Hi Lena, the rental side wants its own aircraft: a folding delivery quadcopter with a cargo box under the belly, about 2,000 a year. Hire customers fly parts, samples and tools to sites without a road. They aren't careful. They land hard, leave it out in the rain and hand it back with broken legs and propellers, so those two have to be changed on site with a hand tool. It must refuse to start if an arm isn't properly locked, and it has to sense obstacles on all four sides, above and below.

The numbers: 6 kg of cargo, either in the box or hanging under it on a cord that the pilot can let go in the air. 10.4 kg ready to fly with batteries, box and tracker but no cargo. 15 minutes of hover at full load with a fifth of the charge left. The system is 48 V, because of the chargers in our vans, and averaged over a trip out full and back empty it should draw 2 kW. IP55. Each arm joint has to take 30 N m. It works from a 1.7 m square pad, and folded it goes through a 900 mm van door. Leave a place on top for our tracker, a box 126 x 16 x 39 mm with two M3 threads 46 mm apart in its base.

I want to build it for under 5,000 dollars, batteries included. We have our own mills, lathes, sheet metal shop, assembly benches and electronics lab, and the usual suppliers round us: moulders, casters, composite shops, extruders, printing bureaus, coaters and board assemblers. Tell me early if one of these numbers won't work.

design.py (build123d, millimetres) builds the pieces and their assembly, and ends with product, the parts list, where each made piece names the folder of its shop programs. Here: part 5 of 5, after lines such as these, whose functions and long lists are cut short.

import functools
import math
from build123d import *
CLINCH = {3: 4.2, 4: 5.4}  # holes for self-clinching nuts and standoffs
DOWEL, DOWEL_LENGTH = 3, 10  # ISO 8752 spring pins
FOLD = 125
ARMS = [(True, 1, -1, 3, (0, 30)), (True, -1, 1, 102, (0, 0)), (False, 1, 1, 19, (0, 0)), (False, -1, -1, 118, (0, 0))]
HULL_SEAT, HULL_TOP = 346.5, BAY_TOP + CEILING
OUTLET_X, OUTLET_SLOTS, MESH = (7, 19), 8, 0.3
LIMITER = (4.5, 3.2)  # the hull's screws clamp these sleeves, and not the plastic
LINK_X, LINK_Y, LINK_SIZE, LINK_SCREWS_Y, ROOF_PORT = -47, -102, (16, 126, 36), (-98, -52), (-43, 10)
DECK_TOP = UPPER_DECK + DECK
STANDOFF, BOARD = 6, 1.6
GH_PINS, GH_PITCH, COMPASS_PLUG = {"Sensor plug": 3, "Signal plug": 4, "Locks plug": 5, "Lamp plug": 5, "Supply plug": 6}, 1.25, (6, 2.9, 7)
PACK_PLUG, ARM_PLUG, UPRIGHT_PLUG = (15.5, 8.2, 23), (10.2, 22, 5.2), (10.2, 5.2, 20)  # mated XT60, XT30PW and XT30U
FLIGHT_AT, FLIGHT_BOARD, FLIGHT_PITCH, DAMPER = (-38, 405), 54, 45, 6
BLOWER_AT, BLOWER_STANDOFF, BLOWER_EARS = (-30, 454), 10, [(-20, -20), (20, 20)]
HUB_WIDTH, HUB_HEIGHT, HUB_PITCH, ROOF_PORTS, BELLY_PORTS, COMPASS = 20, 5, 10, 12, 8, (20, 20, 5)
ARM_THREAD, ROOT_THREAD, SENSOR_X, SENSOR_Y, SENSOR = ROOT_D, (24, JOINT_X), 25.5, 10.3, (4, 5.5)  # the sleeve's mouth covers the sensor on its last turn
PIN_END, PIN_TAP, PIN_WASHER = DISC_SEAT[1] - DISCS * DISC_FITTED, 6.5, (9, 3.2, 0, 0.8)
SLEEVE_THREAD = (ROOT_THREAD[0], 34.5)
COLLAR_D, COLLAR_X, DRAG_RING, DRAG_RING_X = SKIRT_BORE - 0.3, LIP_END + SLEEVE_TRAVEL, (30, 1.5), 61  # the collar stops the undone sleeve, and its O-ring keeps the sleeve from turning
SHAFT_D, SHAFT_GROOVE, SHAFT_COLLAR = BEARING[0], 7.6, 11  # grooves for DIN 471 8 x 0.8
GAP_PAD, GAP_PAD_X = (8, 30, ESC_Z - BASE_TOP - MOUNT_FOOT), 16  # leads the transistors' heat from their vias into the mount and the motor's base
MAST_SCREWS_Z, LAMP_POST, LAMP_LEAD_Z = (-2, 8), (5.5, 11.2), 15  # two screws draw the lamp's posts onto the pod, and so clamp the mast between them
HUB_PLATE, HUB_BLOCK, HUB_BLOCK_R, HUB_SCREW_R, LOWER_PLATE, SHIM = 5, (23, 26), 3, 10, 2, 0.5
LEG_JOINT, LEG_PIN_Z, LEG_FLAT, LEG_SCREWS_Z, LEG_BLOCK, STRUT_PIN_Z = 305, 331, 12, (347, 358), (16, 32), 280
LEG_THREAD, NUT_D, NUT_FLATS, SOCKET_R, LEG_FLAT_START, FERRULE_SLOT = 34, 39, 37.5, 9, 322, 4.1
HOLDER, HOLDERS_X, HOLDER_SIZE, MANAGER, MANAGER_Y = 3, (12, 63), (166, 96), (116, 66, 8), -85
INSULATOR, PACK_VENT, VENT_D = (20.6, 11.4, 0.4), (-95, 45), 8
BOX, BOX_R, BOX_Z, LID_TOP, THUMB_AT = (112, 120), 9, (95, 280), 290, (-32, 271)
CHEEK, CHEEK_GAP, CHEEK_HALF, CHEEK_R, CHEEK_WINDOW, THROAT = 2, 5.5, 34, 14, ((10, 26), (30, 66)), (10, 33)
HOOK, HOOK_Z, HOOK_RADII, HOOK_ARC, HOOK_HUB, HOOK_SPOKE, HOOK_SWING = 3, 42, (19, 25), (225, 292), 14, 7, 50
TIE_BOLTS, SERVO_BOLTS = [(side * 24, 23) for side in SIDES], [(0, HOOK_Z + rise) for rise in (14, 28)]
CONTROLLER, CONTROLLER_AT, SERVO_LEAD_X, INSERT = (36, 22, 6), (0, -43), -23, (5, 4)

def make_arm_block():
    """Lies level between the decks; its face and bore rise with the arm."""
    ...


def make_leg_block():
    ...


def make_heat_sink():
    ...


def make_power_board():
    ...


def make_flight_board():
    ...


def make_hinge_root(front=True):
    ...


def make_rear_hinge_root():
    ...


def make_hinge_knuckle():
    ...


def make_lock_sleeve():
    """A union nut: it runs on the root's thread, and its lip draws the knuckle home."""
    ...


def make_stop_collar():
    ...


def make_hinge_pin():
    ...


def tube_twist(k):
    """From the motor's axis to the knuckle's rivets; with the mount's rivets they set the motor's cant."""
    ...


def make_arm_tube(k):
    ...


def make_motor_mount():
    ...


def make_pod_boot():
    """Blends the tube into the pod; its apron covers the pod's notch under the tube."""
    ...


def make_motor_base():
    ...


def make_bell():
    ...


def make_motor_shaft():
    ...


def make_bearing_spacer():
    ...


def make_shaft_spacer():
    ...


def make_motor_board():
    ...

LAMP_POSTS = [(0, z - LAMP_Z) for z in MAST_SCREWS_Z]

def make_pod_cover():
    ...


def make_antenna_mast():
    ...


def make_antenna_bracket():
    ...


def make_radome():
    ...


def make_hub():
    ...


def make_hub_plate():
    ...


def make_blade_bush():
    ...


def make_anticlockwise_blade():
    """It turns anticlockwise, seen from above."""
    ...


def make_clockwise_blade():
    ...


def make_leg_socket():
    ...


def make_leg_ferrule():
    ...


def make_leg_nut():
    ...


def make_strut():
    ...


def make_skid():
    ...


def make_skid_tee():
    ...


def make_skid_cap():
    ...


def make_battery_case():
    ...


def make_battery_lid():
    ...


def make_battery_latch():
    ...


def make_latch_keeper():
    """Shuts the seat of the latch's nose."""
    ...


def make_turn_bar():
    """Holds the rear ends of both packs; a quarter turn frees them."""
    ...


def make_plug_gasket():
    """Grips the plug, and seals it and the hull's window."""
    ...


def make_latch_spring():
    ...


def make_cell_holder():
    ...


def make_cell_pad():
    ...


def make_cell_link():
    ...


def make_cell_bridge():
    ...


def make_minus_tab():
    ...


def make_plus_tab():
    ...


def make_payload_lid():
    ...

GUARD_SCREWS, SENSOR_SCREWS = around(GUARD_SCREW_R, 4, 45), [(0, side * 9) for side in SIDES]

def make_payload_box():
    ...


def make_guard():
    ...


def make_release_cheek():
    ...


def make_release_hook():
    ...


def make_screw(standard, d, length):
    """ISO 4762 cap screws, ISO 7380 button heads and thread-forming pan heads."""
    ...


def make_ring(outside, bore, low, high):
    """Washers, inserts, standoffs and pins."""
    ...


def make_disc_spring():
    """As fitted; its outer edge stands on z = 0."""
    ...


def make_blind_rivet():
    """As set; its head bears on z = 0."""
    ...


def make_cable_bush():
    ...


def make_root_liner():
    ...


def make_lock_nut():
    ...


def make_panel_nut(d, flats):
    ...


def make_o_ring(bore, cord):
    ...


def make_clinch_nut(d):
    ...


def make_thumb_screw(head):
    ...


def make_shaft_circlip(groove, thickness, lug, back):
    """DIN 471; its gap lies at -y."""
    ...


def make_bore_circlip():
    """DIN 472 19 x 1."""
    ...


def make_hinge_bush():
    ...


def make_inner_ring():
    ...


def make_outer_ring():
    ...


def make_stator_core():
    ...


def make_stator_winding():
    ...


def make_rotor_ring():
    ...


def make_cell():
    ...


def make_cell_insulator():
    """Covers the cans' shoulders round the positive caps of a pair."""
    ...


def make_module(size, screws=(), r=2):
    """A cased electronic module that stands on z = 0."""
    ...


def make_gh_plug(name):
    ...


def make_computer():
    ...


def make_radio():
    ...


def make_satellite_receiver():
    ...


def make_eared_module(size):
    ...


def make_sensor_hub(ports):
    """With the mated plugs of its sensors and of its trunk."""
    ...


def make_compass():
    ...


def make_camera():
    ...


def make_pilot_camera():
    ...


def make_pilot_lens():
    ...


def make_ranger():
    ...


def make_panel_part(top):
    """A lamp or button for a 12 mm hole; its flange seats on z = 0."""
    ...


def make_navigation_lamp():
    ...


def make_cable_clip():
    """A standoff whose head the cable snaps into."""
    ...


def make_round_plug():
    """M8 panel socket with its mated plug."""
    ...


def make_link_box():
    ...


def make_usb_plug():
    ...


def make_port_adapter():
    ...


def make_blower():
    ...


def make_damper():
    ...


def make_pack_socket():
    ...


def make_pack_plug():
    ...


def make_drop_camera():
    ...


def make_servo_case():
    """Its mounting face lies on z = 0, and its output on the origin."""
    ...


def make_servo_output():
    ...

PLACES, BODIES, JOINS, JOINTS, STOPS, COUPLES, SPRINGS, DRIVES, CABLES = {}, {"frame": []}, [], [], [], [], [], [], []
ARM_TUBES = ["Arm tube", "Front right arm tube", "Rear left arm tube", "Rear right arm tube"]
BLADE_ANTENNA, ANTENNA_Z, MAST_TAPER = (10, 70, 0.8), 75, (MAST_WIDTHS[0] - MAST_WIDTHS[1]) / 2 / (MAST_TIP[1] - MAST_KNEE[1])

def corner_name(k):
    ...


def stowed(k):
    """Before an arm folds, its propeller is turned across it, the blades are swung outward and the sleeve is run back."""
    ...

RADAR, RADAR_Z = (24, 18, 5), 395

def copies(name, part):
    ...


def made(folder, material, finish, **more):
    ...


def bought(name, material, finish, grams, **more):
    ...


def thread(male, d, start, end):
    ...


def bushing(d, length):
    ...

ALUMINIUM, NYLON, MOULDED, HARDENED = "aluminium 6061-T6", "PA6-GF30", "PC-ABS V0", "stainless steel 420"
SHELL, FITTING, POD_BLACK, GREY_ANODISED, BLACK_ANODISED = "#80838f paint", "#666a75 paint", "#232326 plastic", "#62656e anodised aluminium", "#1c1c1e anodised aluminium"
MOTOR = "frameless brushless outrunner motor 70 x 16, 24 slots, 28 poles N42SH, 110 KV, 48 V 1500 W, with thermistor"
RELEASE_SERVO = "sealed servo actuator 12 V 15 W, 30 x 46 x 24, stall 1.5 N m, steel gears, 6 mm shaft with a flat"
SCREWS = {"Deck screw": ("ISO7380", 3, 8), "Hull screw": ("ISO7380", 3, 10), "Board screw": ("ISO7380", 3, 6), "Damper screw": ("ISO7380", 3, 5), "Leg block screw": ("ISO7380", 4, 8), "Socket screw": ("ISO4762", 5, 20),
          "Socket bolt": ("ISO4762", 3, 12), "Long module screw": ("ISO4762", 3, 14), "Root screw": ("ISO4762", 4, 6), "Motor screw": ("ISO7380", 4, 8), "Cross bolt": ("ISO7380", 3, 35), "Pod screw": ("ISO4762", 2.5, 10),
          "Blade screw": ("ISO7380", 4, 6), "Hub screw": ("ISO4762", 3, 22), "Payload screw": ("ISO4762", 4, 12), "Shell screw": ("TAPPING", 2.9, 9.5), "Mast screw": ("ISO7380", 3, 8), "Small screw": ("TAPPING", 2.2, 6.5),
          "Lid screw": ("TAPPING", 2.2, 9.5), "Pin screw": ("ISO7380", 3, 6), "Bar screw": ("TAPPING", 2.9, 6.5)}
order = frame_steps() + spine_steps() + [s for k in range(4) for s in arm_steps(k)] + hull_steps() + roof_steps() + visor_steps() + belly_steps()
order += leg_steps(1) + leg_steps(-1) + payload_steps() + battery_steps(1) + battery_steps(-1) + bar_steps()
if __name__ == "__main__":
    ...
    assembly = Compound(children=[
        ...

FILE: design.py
        *copies("Arm block", make_arm_block()),  # Arm block
        *copies("Leg block", make_leg_block()),  # Leg block
        *copies("Heat sink", make_heat_sink()),  # Heat sink
        *copies("Power board", make_power_board()),  # Power board
        *copies("Flight board", make_flight_board()),  # Flight board
        *copies("Motor board", make_motor_board()),  # Motor board
        *copies("Hinge root", make_hinge_root()),  # Hinge root
        *copies("Rear hinge root", make_rear_hinge_root()),  # Rear hinge root
        *copies("Hinge knuckle", make_hinge_knuckle()),  # Hinge knuckle
        *copies("Lock sleeve", make_lock_sleeve()),  # Lock sleeve
        *copies("Stop collar", make_stop_collar()),  # Stop collar
        *copies("Hinge pin", make_hinge_pin()),  # Hinge pin
        *copies("Motor mount", make_motor_mount()),  # Motor mount
        *copies("Motor base", make_motor_base()),  # Motor base
        *copies("Bell", make_bell()),  # Bell
        *copies("Motor shaft", make_motor_shaft()),  # Motor shaft
        *copies("Bearing spacer", make_bearing_spacer()),  # Bearing spacer
        *copies("Shaft spacer", make_shaft_spacer()),  # Shaft spacer
        *copies("Pod cover", make_pod_cover()),  # Pod cover
        *copies("Pod boot", make_pod_boot()),  # Pod boot
        *copies("Antenna mast", make_antenna_mast()),  # Antenna mast
        *copies("Antenna bracket", make_antenna_bracket()),  # Antenna bracket
        *copies("Radome", make_radome()),  # Radome
        *copies("Hub", make_hub()),  # Hub
        *copies("Hub plate", make_hub_plate()),  # Hub plate
        *copies("Blade bush", make_blade_bush()),  # Blade bush
        *copies("Anticlockwise blade", make_anticlockwise_blade()),  # Anticlockwise blade
        *copies("Clockwise blade", make_clockwise_blade()),  # Clockwise blade
        *copies("Leg socket", make_leg_socket()),  # Leg socket
        *copies("Leg ferrule", make_leg_ferrule()),  # Leg ferrule
        *copies("Leg nut", make_leg_nut()),  # Leg nut
        *copies("Skid tee", make_skid_tee()),  # Skid tee
        *copies("Skid cap", make_skid_cap()),  # Skid cap
        *copies("Battery case", make_battery_case()),  # Battery case
        *copies("Battery lid", make_battery_lid()),  # Battery lid
        *copies("Battery latch", make_battery_latch()),  # Battery latch
        *copies("Latch keeper", make_latch_keeper()),  # Latch keeper
        *copies("Turn bar", make_turn_bar()),  # Turn bar
        *copies("Plug gasket", make_plug_gasket()),  # Plug gasket
        *copies("Latch spring", make_latch_spring()),  # Latch spring
        *copies("Cell holder", make_cell_holder()),  # Cell holder
        *copies("Cell pad", make_cell_pad()),  # Cell pad
        *copies("Cell link", make_cell_link()),  # Cell link
        *copies("Cell bridge", make_cell_bridge()),  # Cell bridge
        *copies("Minus tab", make_minus_tab()),  # Minus tab
        *copies("Plus tab", make_plus_tab()),  # Plus tab
        *copies("Payload lid", make_payload_lid()),  # Payload lid
        *copies("Payload box", make_payload_box()),  # Payload box
        *copies("Guard", make_guard()),  # Guard
        *copies("Release cheek", make_release_cheek()),  # Release cheek
        *copies("Release hook", make_release_hook()),  # Release hook
        *copies("Arm tube", make_arm_tube(0)),  # Arm tube
        *copies("Front right arm tube", make_arm_tube(1)),  # Front right arm tube
        *copies("Rear left arm tube", make_arm_tube(2)),  # Rear left arm tube
        *copies("Rear right arm tube", make_arm_tube(3)),  # Rear right arm tube
        *copies("Strut", make_strut()),  # Strut
        *copies("Skid", make_skid()),  # Skid
        *copies("Stator core", make_stator_core()),  # Stator core
        *copies("Stator winding", make_stator_winding()),  # Stator winding
        *copies("Rotor ring", make_rotor_ring()),  # Rotor ring
        *copies("Bearing inner ring", make_inner_ring()),  # Bearing inner ring
        *copies("Bearing outer ring", make_outer_ring()),  # Bearing outer ring
        *copies("Bearing circlip", make_bore_circlip()),  # Bearing circlip
        *copies("Shaft circlip", make_shaft_circlip(SHAFT_GROOVE, 0.8, 3.2, 1.5)),  # Shaft circlip
        *copies("Disc spring", make_disc_spring()),  # Disc spring
        *copies("Pin washer", make_ring(*PIN_WASHER)),  # Pin washer
        *copies("Drag ring", make_o_ring(*DRAG_RING)),  # Drag ring
        *copies("Lock sensor", make_ring(SENSOR[0], 0, 0, SENSOR[1])),  # Lock sensor
        *copies("Blind rivet", make_blind_rivet()),  # Blind rivet
        *copies("Preload washer", make_ring(11.4, 8.2, 0, 0.5)),  # Preload washer
        *copies("Cable bush", make_cable_bush()),  # Cable bush
        *copies("Root liner", make_root_liner()),  # Root liner
        *copies("Hinge bush", make_hinge_bush()),  # Hinge bush
        *copies("Blade washer", make_ring(20, 8.1, 0, SHIM)),  # Blade washer
        *copies("Blade wave washer", make_ring(16, 8.4, 0, SHIM)),  # Blade wave washer
        *copies("Bar wave washer", make_ring(16, 8.4, 0, SHIM)),  # Bar wave washer
        *copies("Bar washer", make_ring(16, 3.2, 0, 1)),  # Bar washer
        *copies("Leg pin", make_ring(4, 2.4, 0, 30)),  # Leg pin
        *copies("Strut pin", make_ring(DOWEL, 1.8, 0, 28)),  # Strut pin
        *copies("Dowel", make_ring(DOWEL, 1.8, 0, DOWEL_LENGTH)),  # Dowel
        *copies("Lock nut", make_lock_nut()),  # Lock nut
        *copies("Clinch nut M3", make_clinch_nut(3)),  # Clinch nut M3
        *copies("Clinch nut M4", make_clinch_nut(4)),  # Clinch nut M4
        *copies("Standoff", make_ring(CLINCH[3], 3, 0, STANDOFF)),  # Standoff
        *copies("Blower standoff", make_ring(CLINCH[3], 3, 0, BLOWER_STANDOFF)),  # Blower standoff
        *copies("Limiter", make_ring(*LIMITER, 0, HULL_SEAT - DECK_TOP)),  # Limiter
        *copies("Panel nut M12", make_panel_nut(12, 14)),  # Panel nut M12
        *copies("Panel nut M8", make_panel_nut(8, 10)),  # Panel nut M8
        *copies("Nut ring", make_o_ring(28, 1.5)),  # Nut ring
        *copies("Inlet mesh", make_module((11.6, 21.6, MESH))),  # Inlet mesh
        *copies("Outlet mesh", make_module((17, 58, MESH))),  # Outlet mesh
        *copies("Insert", make_ring(INSERT[0], 4, -INSERT[1], 0)),  # Insert
        *copies("Thumb screw", make_thumb_screw(12)),  # Thumb screw
        *copies("Guard knob", make_thumb_screw(9)),  # Guard knob
        *copies("Damper", make_damper()),  # Damper
        *copies("Cell", make_cell()),  # Cell
        *copies("Cell insulator", make_cell_insulator()),  # Cell insulator
        *copies("Vent membrane", make_ring(VENT_D + 6, 0, 0, 0.2)),  # Vent membrane
        *copies("Management board", make_module(MANAGER)),  # Management board
        *copies("Battery plug", make_pack_plug()),  # Battery plug
        *copies("Battery socket", make_pack_socket()),  # Battery socket
        *copies("Battery lead plug", make_module(PACK_PLUG, r=1.5)),  # Battery lead plug
        *copies("Power plug", make_module(ARM_PLUG, r=1)),  # Power plug
        *copies("Computer plug", make_module(UPRIGHT_PLUG, r=1)),  # Computer plug
        *copies("Sensor plug", make_gh_plug("Sensor plug")),  # Sensor plug
        *copies("Signal plug", make_gh_plug("Signal plug")),  # Signal plug
        *copies("Locks plug", make_gh_plug("Locks plug")),  # Locks plug
        *copies("Lamp plug", make_gh_plug("Lamp plug")),  # Lamp plug
        *copies("Supply plug", make_gh_plug("Supply plug")),  # Supply plug
        *copies("Compass plug", make_module(COMPASS_PLUG, r=0.5)),  # Compass plug
        *copies("Computer", make_computer()),  # Computer
        *copies("Roof hub", make_sensor_hub(ROOF_PORTS)),  # Roof hub
        *copies("Belly hub", make_sensor_hub(BELLY_PORTS)),  # Belly hub
        *copies("Compass", make_compass()),  # Compass
        *copies("Blower", make_blower()),  # Blower
        *copies("Radio", make_radio()),  # Radio
        *copies("Satellite receiver", make_satellite_receiver()),  # Satellite receiver
        *copies("Blade antenna", make_module(BLADE_ANTENNA, r=1)),  # Blade antenna
        *copies("Helix antenna", make_ring(36, 0, 0, 30)),  # Helix antenna
        *copies("Camera", make_camera()),  # Camera
        *copies("Pilot camera", make_pilot_camera()),  # Pilot camera
        *copies("Pilot lens", make_pilot_lens()),  # Pilot lens
        *copies("Ranger", make_ranger()),  # Ranger
        *copies("Radar", make_module(RADAR)),  # Radar
        *copies("Beacon", make_panel_part([(10, 1), (10, 10, 4)])),  # Beacon
        *copies("Landing light", make_panel_part([(11, 1), (8, 2.5)])),  # Landing light
        *copies("Power button", make_panel_part([(10, 1), (10, 1.8)])),  # Power button
        *copies("Navigation lamp", make_navigation_lamp()),  # Navigation lamp
        *copies("Data link", make_link_box()),  # Data link

        *copies("USB plug", make_usb_plug()),  # USB plug
        *copies("Port adapter", make_port_adapter()),  # Port adapter
        *copies("Round plug", make_round_plug()),  # Round plug
        *copies("Drop camera", make_drop_camera()),  # Drop camera
        *copies("Servo case", make_servo_case()),  # Servo case
        *copies("Servo output", make_servo_output()),  # Servo output
        *copies("Payload controller", make_eared_module(CONTROLLER)),  # Payload controller
        *copies("Cheek spacer", make_ring(6, 3.2, 0, CHEEK_GAP)),  # Cheek spacer
        *copies("Cable clip", make_cable_clip()),  # Cable clip
        *copies("Gap pad", make_module(GAP_PAD, r=0.5)),  # Gap pad
        *copies("Tie bolt", make_screw("ISO4762", 3, 16)),  # Tie bolt
        *copies("Deck screw", make_screw(*SCREWS["Deck screw"])),  # Deck screw
        *copies("Hull screw", make_screw(*SCREWS["Hull screw"])),  # Hull screw
        *copies("Board screw", make_screw(*SCREWS["Board screw"])),  # Board screw
        *copies("Damper screw", make_screw(*SCREWS["Damper screw"])),  # Damper screw
        *copies("Leg block screw", make_screw(*SCREWS["Leg block screw"])),  # Leg block screw
        *copies("Socket screw", make_screw(*SCREWS["Socket screw"])),  # Socket screw
        *copies("Socket bolt", make_screw(*SCREWS["Socket bolt"])),  # Socket bolt
        *copies("Long module screw", make_screw(*SCREWS["Long module screw"])),  # Long module screw
        *copies("Root screw", make_screw(*SCREWS["Root screw"])),  # Root screw
        *copies("Motor screw", make_screw(*SCREWS["Motor screw"])),  # Motor screw
        *copies("Cross bolt", make_screw(*SCREWS["Cross bolt"])),  # Cross bolt
        *copies("Pod screw", make_screw(*SCREWS["Pod screw"])),  # Pod screw
        *copies("Blade screw", make_screw(*SCREWS["Blade screw"])),  # Blade screw
        *copies("Hub screw", make_screw(*SCREWS["Hub screw"])),  # Hub screw
        *copies("Payload screw", make_screw(*SCREWS["Payload screw"])),  # Payload screw
        *copies("Shell screw", make_screw(*SCREWS["Shell screw"])),  # Shell screw
        *copies("Mast screw", make_screw(*SCREWS["Mast screw"])),  # Mast screw
        *copies("Small screw", make_screw(*SCREWS["Small screw"])),  # Small screw
        *copies("Lid screw", make_screw(*SCREWS["Lid screw"])),  # Lid screw
        *copies("Pin screw", make_screw(*SCREWS["Pin screw"])),  # Pin screw
        *copies("Bar screw", make_screw(*SCREWS["Bar screw"])),  # Bar screw
    ])

    corners = [corner_name(k) for k in range(4)]
    root_thread = [thread(True, ARM_THREAD, *[(x, 0, 0) for x in ROOT_THREAD])]
    folded = {joint: value for k in range(4) for joint, value in stowed(k).items()}
    product = {
        "name": "Folding industrial quadcopter with payload box",
        "yearly": 2000,
        "pieces": {
            "Hull": made("hull", MOULDED, SHELL),
            "Roof": made("roof", MOULDED, SHELL),
            "Belly cover": made("belly_cover", MOULDED, SHELL),
            "Visor": made("visor", MOULDED, FITTING),
            "Visor window": made("visor_window", "acrylic", "#35201a clear"),
            "Camera bar": made("camera_bar", ALUMINIUM, BLACK_ANODISED),
            "Side bar": made("side_bar", "aluminium 5052-H32", "aluminium"),
            "Top bar": made("top_bar", ALUMINIUM, "aluminium"),
            "Belly bar": made("belly_bar", ALUMINIUM, "aluminium"),
            "Side seal": made("side_seal", "foam", "black foam"),
            "Top seal": made("top_seal", "foam", "black foam"),
            "Belly seal": made("belly_seal", "foam", "black foam"),
            "Roof gasket": made("roof_gasket", "foam", "black foam"),
            "Visor gasket": made("visor_gasket", "foam", "black foam"),
            "Lower deck": made("lower_deck", ALUMINIUM, "aluminium"),
            "Upper deck": made("upper_deck", ALUMINIUM, "aluminium"),
            "Spine plate": made("spine_plate", "aluminium 5052-H32", "aluminium"),
            "Deck rib": made("deck_rib", ALUMINIUM, "aluminium"),
            "Socket post": made("socket_post", ALUMINIUM, "aluminium"),
            "Arm block": made("arm_block", ALUMINIUM, "aluminium"),
            "Leg block": made("leg_block", ALUMINIUM, "aluminium"),
            "Heat sink": made("heat_sink", ALUMINIUM, BLACK_ANODISED),
            "Power board": made("power_board", "FR4", "green"),
            "Flight board": made("flight_board", "FR4", "green"),
            "Motor board": made("motor_board", "FR4", "green"),
            "Hinge root": made("hinge_root", "aluminium 7075-T6", GREY_ANODISED, threads=root_thread),
            "Rear hinge root": made("rear_hinge_root", "aluminium 7075-T6", GREY_ANODISED, threads=root_thread),
            "Hinge knuckle": made("hinge_knuckle", "aluminium 7075-T6", GREY_ANODISED),
            "Lock sleeve": made("lock_sleeve", ALUMINIUM, GREY_ANODISED, threads=[thread(False, ARM_THREAD, *[(x, 0, 0) for x in SLEEVE_THREAD])]),
            "Stop collar": made("stop_collar", ALUMINIUM, GREY_ANODISED),
            "Hinge pin": made("hinge_pin", HARDENED, "stainless steel"),
            "Motor mount": made("motor_mount", ALUMINIUM, BLACK_ANODISED),
            "Motor base": made("motor_base", ALUMINIUM, "clear anodised aluminium"),
            "Bell": made("bell", ALUMINIUM, BLACK_ANODISED),
            "Motor shaft": made("motor_shaft", HARDENED, "stainless steel"),
            "Bearing spacer": made("bearing_spacer", ALUMINIUM, "aluminium"),
            "Shaft spacer": made("shaft_spacer", ALUMINIUM, "aluminium"),
            "Pod cover": made("pod_cover", MOULDED, POD_BLACK),
            "Pod boot": made("pod_boot", MOULDED, POD_BLACK),
            "Antenna mast": made("antenna_mast", MOULDED, POD_BLACK),
            "Antenna bracket": made("antenna_bracket", MOULDED, POD_BLACK),
            "Radome": made("radome", MOULDED, POD_BLACK),
            "Hub": made("hub", ALUMINIUM, BLACK_ANODISED),
            "Hub plate": made("hub_plate", ALUMINIUM, BLACK_ANODISED),
            "Blade bush": made("blade_bush", "stainless steel 303", "stainless steel"),
            "Anticlockwise blade": made("anticlockwise_blade", NYLON, "#44484f plastic"),
            "Clockwise blade": made("clockwise_blade", NYLON, "#44484f plastic"),
            "Leg socket": made("leg_socket", ALUMINIUM, GREY_ANODISED, threads=[thread(True, LEG_THREAD, (0, 0, LEG_JOINT), (0, 0, 316))]),
            "Leg ferrule": made("leg_ferrule", ALUMINIUM, BLACK_ANODISED),
            "Leg nut": made("leg_nut", ALUMINIUM, GREY_ANODISED, threads=[thread(False, LEG_THREAD, (0, 0, 303), (0, 0, 316))]),
            "Skid tee": made("skid_tee", NYLON, "#4a4e57 plastic"),
            "Skid cap": made("skid_cap", "rubber EPDM", "black rubber"),
            "Battery case": made("battery_case", MOULDED, SHELL),
            "Battery lid": made("battery_lid", MOULDED, SHELL),
            "Battery latch": made("battery_latch", NYLON, POD_BLACK),
            "Latch keeper": made("latch_keeper", MOULDED, POD_BLACK),
            "Turn bar": made("turn_bar", NYLON, POD_BLACK),
            "Plug gasket": made("plug_gasket", "foam", "black foam"),
            "Latch spring": made("latch_spring", "stainless steel 304", "stainless steel"),
            "Cell holder": made("cell_holder", MOULDED, POD_BLACK),
            "Cell pad": made("cell_pad", "foam", "black foam"),
            "Cell link": made("cell_link", "copper", "copper"),
            "Cell bridge": made("cell_bridge", "copper", "copper"),
            "Minus tab": made("minus_tab", "copper", "copper"),
            "Plus tab": made("plus_tab", "copper", "copper"),
            "Payload lid": made("payload_lid", MOULDED, "#161616 plastic"),
            "Payload box": made("payload_box", MOULDED, "#161616 plastic"),
            "Guard": made("guard", MOULDED, "#161616 plastic"),
            "Release cheek": made("release_cheek", "aluminium 5052-H32", GREY_ANODISED),
            "Release hook": made("release_hook", "stainless steel 304", "stainless steel"),
            **{name: bought(f"carbon fibre tube 26 x 24, 291 long, with a glass ply inside, rivet holes {tube_twist(k) % 180:g} degrees apart", "carbon fibre", "#2c2d31 plastic", 35) for k, name in enumerate(ARM_TUBES)},
            "Strut": bought("carbon fibre tube 25 x 23, 281 long", "carbon fibre", "#2c2d31 plastic", 33),
            "Skid": bought("carbon fibre tube 25 x 23, 386 long", "carbon fibre", "#2c2d31 plastic", 45),
            "Stator core": bought(MOTOR, "electrical steel", "dark grey steel", 162),
            "Stator winding": bought(MOTOR, "copper", "copper", 66),
            "Rotor ring": bought(MOTOR, "steel and NdFeB", "nickel", 93),
            "Bearing inner ring": {"bought": "BEARING 698"},
            "Bearing outer ring": {"bought": "BEARING 698"},
            "Bearing circlip": bought("bore circlip DIN 472 19 x 1, groove 20 x 1.1", "spring steel", "blackened spring steel", 0.8, flexible=True),
            "Shaft circlip": bought("shaft circlip DIN 471 8 x 0.8, groove 7.6 x 0.9", "spring steel", "blackened spring steel", 0.24, flexible=True),
            "Disc spring": bought("disc spring DIN 2093 A 12.5, 12.5 x 6.2 x 0.7, free 1.0, 660 N at 0.77", "stainless spring steel", "stainless steel", 0.51),
            "Pin washer": bought("wide washer ISO 7093 3.2 x 9 x 0.8", "stainless steel A2", "blackened steel", 0.35),
            "Drag ring": {"bought": "ORING 30x1.5", "material": "rubber EPDM"},
            "Lock sensor": bought("flush inductive proximity sensor 4 x 5.5, factor 1 on all metals, range 1.5 mm, 3.3 V 0.02 W, open collector", "LCP", "black plastic", 0.5),
            "Blind rivet": bought("blind rivet ISO 15983 3.2 x 8, stainless", "stainless steel A2", "stainless steel", 0.55, set=True),
            "Preload washer": bought("wave spring washer 8.2 x 11.4, 20 N at 0.5", "spring steel", "blackened spring steel", 0.1),
            "Cable bush": bought("split flanged cable grommet 14 x 9 x 9", "rubber", "black rubber", 2),
            "Root liner": bought("bell-mouthed nylon cable bush 14 x 42", "PA6", "black plastic", 1.2),
            "Hinge bush": bought("flanged plain bush 6 x 8 x 4, flange 12", "glass-filled PA", "dark grey plastic", 0.22),  # moulded oversize and drawn as pressed in
            "Blade washer": bought("PTFE washer 8.1 x 20 x 0.5", "PTFE", "white plastic", 0.3),
            **dict.fromkeys(("Blade wave washer", "Bar wave washer"), bought("wave spring washer 8.4 x 16, free 1.5, 40 N at 0.5", "stainless spring steel", "stainless steel", 0.3)),
            "Bar washer": bought("penny washer 3.2 x 16 x 1", "stainless steel A2", "blackened steel", 1.5),
            "Leg pin": bought("slotted spring pin ISO 8752 4 x 30", "stainless spring steel", "stainless steel", 1.8),
            "Strut pin": bought("slotted spring pin ISO 8752 3 x 28", "stainless spring steel", "stainless steel", 0.93),
            "Dowel": bought("slotted spring pin ISO 8752 3 x 10", "stainless spring steel", "stainless steel", 0.33),
            "Lock nut": {"bought": "ISO10511 M3"},
            "Clinch nut M3": {"bought": "CLINCH M3"},
            "Clinch nut M4": {"bought": "CLINCH M4"},
            "Standoff": {"bought": "STANDOFF M3x6"},
            "Blower standoff": {"bought": "STANDOFF M3x10"},
            "Limiter": bought("split compression limiter for M3, 4.5 x 3.2 x 2.5", "stainless steel", "stainless steel", 0.15),
            "Panel nut M12": bought("thin panel nut M12x0.75, hexagon 14, 2 thick, brass", "brass", "nickel", 1.07, threads=[thread(False, 12, (0, 0, 0), (0, 0, 2))]),
            "Panel nut M8": bought("thin panel nut M8x0.75, hexagon 10, 2 thick, brass", "brass", "nickel", 0.69, threads=[thread(False, 8, (0, 0, 0), (0, 0, 2))]),
            "Nut ring": {"bought": "ORING 28x1.5", "material": "rubber EPDM"},
            "Inlet mesh": bought("self-adhesive water-repellent vent mesh 11.6 x 21.6", "polyester", "black plastic", 0.1),
            "Outlet mesh": bought("self-adhesive water-repellent vent mesh 17 x 58", "polyester", "black plastic", 0.2),
            "Insert": {"bought": "INSERT M4x4"},
            "Thumb screw": bought("thumb screw M4 x 8 with plastic cap", "stainless steel", "#c8702e plastic", 2, threads=[thread(True, 4, (0, 0, 0), (0, 0, -8))]),
            "Guard knob": bought("knurled thumb screw M4 x 8, head 9", "stainless steel", "stainless steel", 3.5, threads=[thread(True, 4, (0, 0, 0), (0, 0, -8))]),
            "Damper": bought("anti-vibration standoff M3, 8 x 6, stud and tapped hole", "steel and silicone", "black", 1, threads=[thread(True, 3, (0, 0, 0), (0, 0, -4)), thread(False, 3, (0, 0, DAMPER), (0, 0, DAMPER - 4.5))]),
            "Cell": bought("lithium-ion cell 21700, 3.7 V 5 Ah, 45 A", "nickel-plated steel", "#3f8f6b plastic", 70),
            "Cell insulator": bought("self-adhesive fish paper insulator for two 21700 cells", "fish paper", "#3d6b52 paper", 0.25),
            "Vent membrane": bought("self-adhesive waterproof vent patch 14", "polyester", "white plastic", 0.05),
            "Management board": bought("battery management module 13S 60 A with fuse, pre-charge, protection, current sensor, balancing and thermistors", "FR4 and aluminium", "blue", 65),
            "Battery plug": bought("blind-mating blade plug 60 A with four signal pins", "PBT", "black plastic", 14),
            "Battery socket": bought("blind-mating blade socket 60 A with four signal pins, with lead-in, contacts floating 1.2 mm", "PBT", "black plastic", 16),
            "Battery lead plug": bought("XT60 plug and socket, 60 A", "nylon and brass", "yellow plastic", 7),
            "Power plug": bought("XT30PW plug and socket, 30 A", "nylon and brass", "yellow plastic", 3),
            "Computer plug": bought("XT30U plug and socket, 30 A", "nylon and brass", "yellow plastic", 2),
            **{name: bought(f"JST GH plug and socket, {pins} pins", "nylon and brass", "white plastic", pins / 10) for name, pins in GH_PINS.items()},
            "Compass plug": bought("JST SH plug and socket, 4 pins", "nylon and brass", "white plastic", 0.2),
            "Computer": bought("shielded vision computer module 48 V 15 W on a carrier with 12 V outputs, with 13 keyed sockets and their plugs", "FR4 and tinplate", "nickel", 60),
            "Roof hub": bought("sensor hub 12 V 1 W, 12 ports and trunk, with plugs", "FR4", "green", 12),
            "Belly hub": bought("sensor hub 12 V 1 W, 8 ports and trunk, with plugs", "FR4", "green", 9),
            "Compass": bought("three-axis compass module 3.3 V 0.05 W, I2C, with plug", "FR4", "green", 3),
            "Blower": bought("blower fan 50 x 15, 12 V 1.8 W", "PBT", "black plastic", 24),
            "Radio": bought("video and control radio module 12 V 4 W", "aluminium", "aluminium", 42),
            "Satellite receiver": bought("dual-antenna RTK receiver module 12 V 1 W", "aluminium", "aluminium", 18),
            "Blade antenna": bought("dipole antenna 2.4 and 5.8 GHz", "FR4", "green", 1.5),
            "Helix antenna": bought("multi-band helix GNSS antenna", "polyimide and copper", "copper", 12),
            "Camera": bought("stereo camera module 3.3 V 0.3 W", "plastic and glass", "black plastic", 3),
            "Pilot camera": bought("pilot camera 1080p 5 V 1 W", "plastic", "black plastic", 7),
            "Pilot lens": bought("pilot camera 1080p 5 V 1 W", "aluminium and glass", "black plastic", 6),
            "Ranger": bought("infrared range sensor 5 V 0.4 W", "plastic", "#a89c8e plastic", 5),
            "Radar": bought("millimetre-wave radar sensor 5 V 1 W", "FR4", "green", 5),
            "Beacon": bought("LED beacon 12 V 1 W", "PC", "#f2f0d8 plastic", 4, threads=bushing(12, 11)),
            "Landing light": bought("LED landing light 12 V 2 W", "aluminium and glass", "clear", 5, threads=bushing(12, 11)),
            "Power button": bought("sealed push button 12 mm", "stainless steel", "#4a4e6a paint", 6, threads=bushing(12, 11)),
            "Navigation lamp": bought("LED navigation light 12 V 0.5 W", "PC", "#c4b8ac plastic", 3, threads=[thread(False, 3, (x, y, -LAMP_POST[1]), (x, y, -3)) for x, y in LAMP_POSTS]),
            "Data link": bought("cellular data link 5 V 4 W", "ABS", "#dcdcd6 plastic", 85, threads=[thread(False, 3, (0, y - LINK_Y, 0), (0, y - LINK_Y, 8)) for y in LINK_SCREWS_Y] + [thread(False, 8, (0, 38, LINK_SIZE[2]), (0, 38, LINK_SIZE[2] - 9))]),
            "USB plug": bought("moulded USB plug", "PVC", "white plastic", 3),
            "Port adapter": bought("angled USB-C adapter", "aluminium", "#62667a paint", 9, threads=bushing(8, 9)),
            "Round plug": bought("M8 panel socket with moulded plug, 4 pins, IEC 61076-2-104, rated 60 V DC 4 A", "TPU and brass", "black plastic", 8, threads=bushing(8, 8)),
            "Drop camera": bought("downward bullet camera 12 V 2 W", "aluminium", "aluminium", 45, threads=[thread(False, 3, (x, y, 0), (x, y, -7)) for x, y in SENSOR_SCREWS]),
            "Servo case": bought(RELEASE_SERVO, "aluminium", BLACK_ANODISED, 58, threads=[thread(False, 3, (0, z - HOOK_Z, 0), (0, z - HOOK_Z, -8)) for _, z in SERVO_BOLTS]),
            "Servo output": bought(RELEASE_SERVO, "stainless steel", "stainless steel", 4),
            "Payload controller": bought("payload controller module, 48 V to 12 V 2 A, with servo output and video input", "FR4", "green", 10),
            "Cheek spacer": bought("round spacer 6 x 3.2 x 5.5", "aluminium", "aluminium", 0.3),
            "Cable clip": bought("screw-on standoff clip for a 3 mm cable, M3", "PA6", "#b9bcc8 plastic", 2, threads=[thread(False, 3, (0, 0, 0), (0, 0, 8))]),
            "Gap pad": bought("self-adhesive thermal gap pad 8 x 30 x 6, 6 W/mK, insulating", "silicone", "grey rubber", 4),  # drawn as squeezed
            "Tie bolt": {"bought": "ISO4762 M3x16", "material": "stainless steel A2", "finish": "stainless steel"},
            **{name: {"bought": f"{standard} {'' if standard == 'TAPPING' else 'M'}{d}x{length}", "material": "stainless steel A2", "finish": "blackened steel"} for name, (standard, d, length) in SCREWS.items()},
        },
        "bodies": BODIES,
        "joins": JOINS,
        "joints": JOINTS,
        "stops": STOPS,
        "couples": COUPLES,
        "springs": SPRINGS,
        "drives": DRIVES,
        "tools": [{"on": "Payload box-1", "at": [0, 0, sum(BOX_Z) / 2], "payload_kg": 6}],
        "balances": True,
        # Rails
        #   48 V (39 to 54.6), 120 A peak, as the flight controller caps each pack at 60 A: two 13S2P packs in parallel. Cells > management board (fuse, pre-charge, cut-off, thermistors, a sense wire to each link) > plug > socket > 12 AWG pairs > XT60 on the power board.
        #     Five surge diodes, one on each board, hold it under 80 V at 30 A of braking current. Its capacitors bear 80 V or more, its converters and transistors 100 V.
        #   12 V, 1 A for the flight board, and through that the radio and the receiver: two converters on the power board, each with its own fuse, joined by diodes. Either carries it alone.
        #   48 V, 0.7 A for the computer: fuse on the power board > XT30. Its carrier makes the 12 V that go, directly or through the hubs, to sensors, blower, lamps and roof port.
        #   48 V, 2.5 A for the payload: 3.5 A fuse on the power board > XT30 > belly socket > payload controller in the box. That makes 12 V, 2 A for the release servo (1.25 A stalled) and the drop camera, each on its own lead.
        #   3.3 V: a regulator on the flight board, and one on the power board for the lock sensors. Each motor board makes its own 12 V and 3.3 V for gates, lamp and processor.
        # Each motor: three phase leads and a thermistor lead from the motor board in its pod (six 100 V MOSFETs, 32 A peak), fed by a 14 AWG pair from its XT30.
        #   It has no encoder and no brake; the motor board reads back-EMF and drives the pod's lamp.
        # CAN: one line from the flight board out and back through each arm (two twisted pairs, no ground core), with a terminator at each end.
        # Lock sensors: one lead each to the power board, and from there one lead to the flight board, which arms the motors only with all four sleeves home.
        # Computer: front cameras and ranger, the chain of the hull's radars, blower, both packs, flight board, video to the radio, and a trunk to each hub.
        # Roof hub: side and upward cameras, rangers, radar, beacon, power button, roof port. Belly hub: downward cameras, ranger, radar, landing lights, the payload's data.
        # Compass: under the roof, midway between the packs, with its own lead to the flight board.
        # Start: the power button's pair runs straight through hub, trunk and computer into both packs' data leads; their management boards pre-charge the rail and then switch it on.
        # Antennas: coaxial leads through the arms, front to the radio and rear to the satellite receiver.
        # Stop: the stick command or the power button ends the throttle frames on CAN, and the motor boards switch their gates off.
        "cables": CABLES,
        "order": order,
        "show": [
            {"move": folded, "seconds": 0.7},
            {"move": {corner + " fold": FOLD for corner in corners[2:]}, "seconds": 0.7},
            {"move": {corner + " fold": FOLD for corner in corners[:2]}, "seconds": 0.7},
            {"move": {corner + " fold": 0 for corner in corners[:2]}, "seconds": 0.7},
            {"move": {corner + " fold": 0 for corner in corners[2:]}, "seconds": 0.7},
            {"move": {joint: 0 for joint in folded} | {"front left blade 2 fold": -ARMS[0][4][1]}, "seconds": 0.7},
            {"light": True, "seconds": 0.2},
            {"move": {corner + " rotor": arm[2] * 1080 for corner, arm in zip(corners, ARMS)}, "seconds": 1.5, "steady": True},
            {"move": {corner + " rotor": arm[2] * 1800 for corner, arm in zip(corners, ARMS)} | {"release": HOOK_SWING}, "seconds": 1, "steady": True},
        ],
        "carries": [{"on": ["Payload box-1"], "newtons": 60}],
        # Roof, visor and eyes have foam gaskets, the other shells lap, the pods' tops are shut, roof and tail vents have mesh and the boards are varnished.
        "spec": {"grams": 9740 + 700, "volts": 48, "watts": 2000, "ip": 55,
                 "loads": [{"joint": corner + " fold", "newton_metres": 30} for corner in corners]},
    }
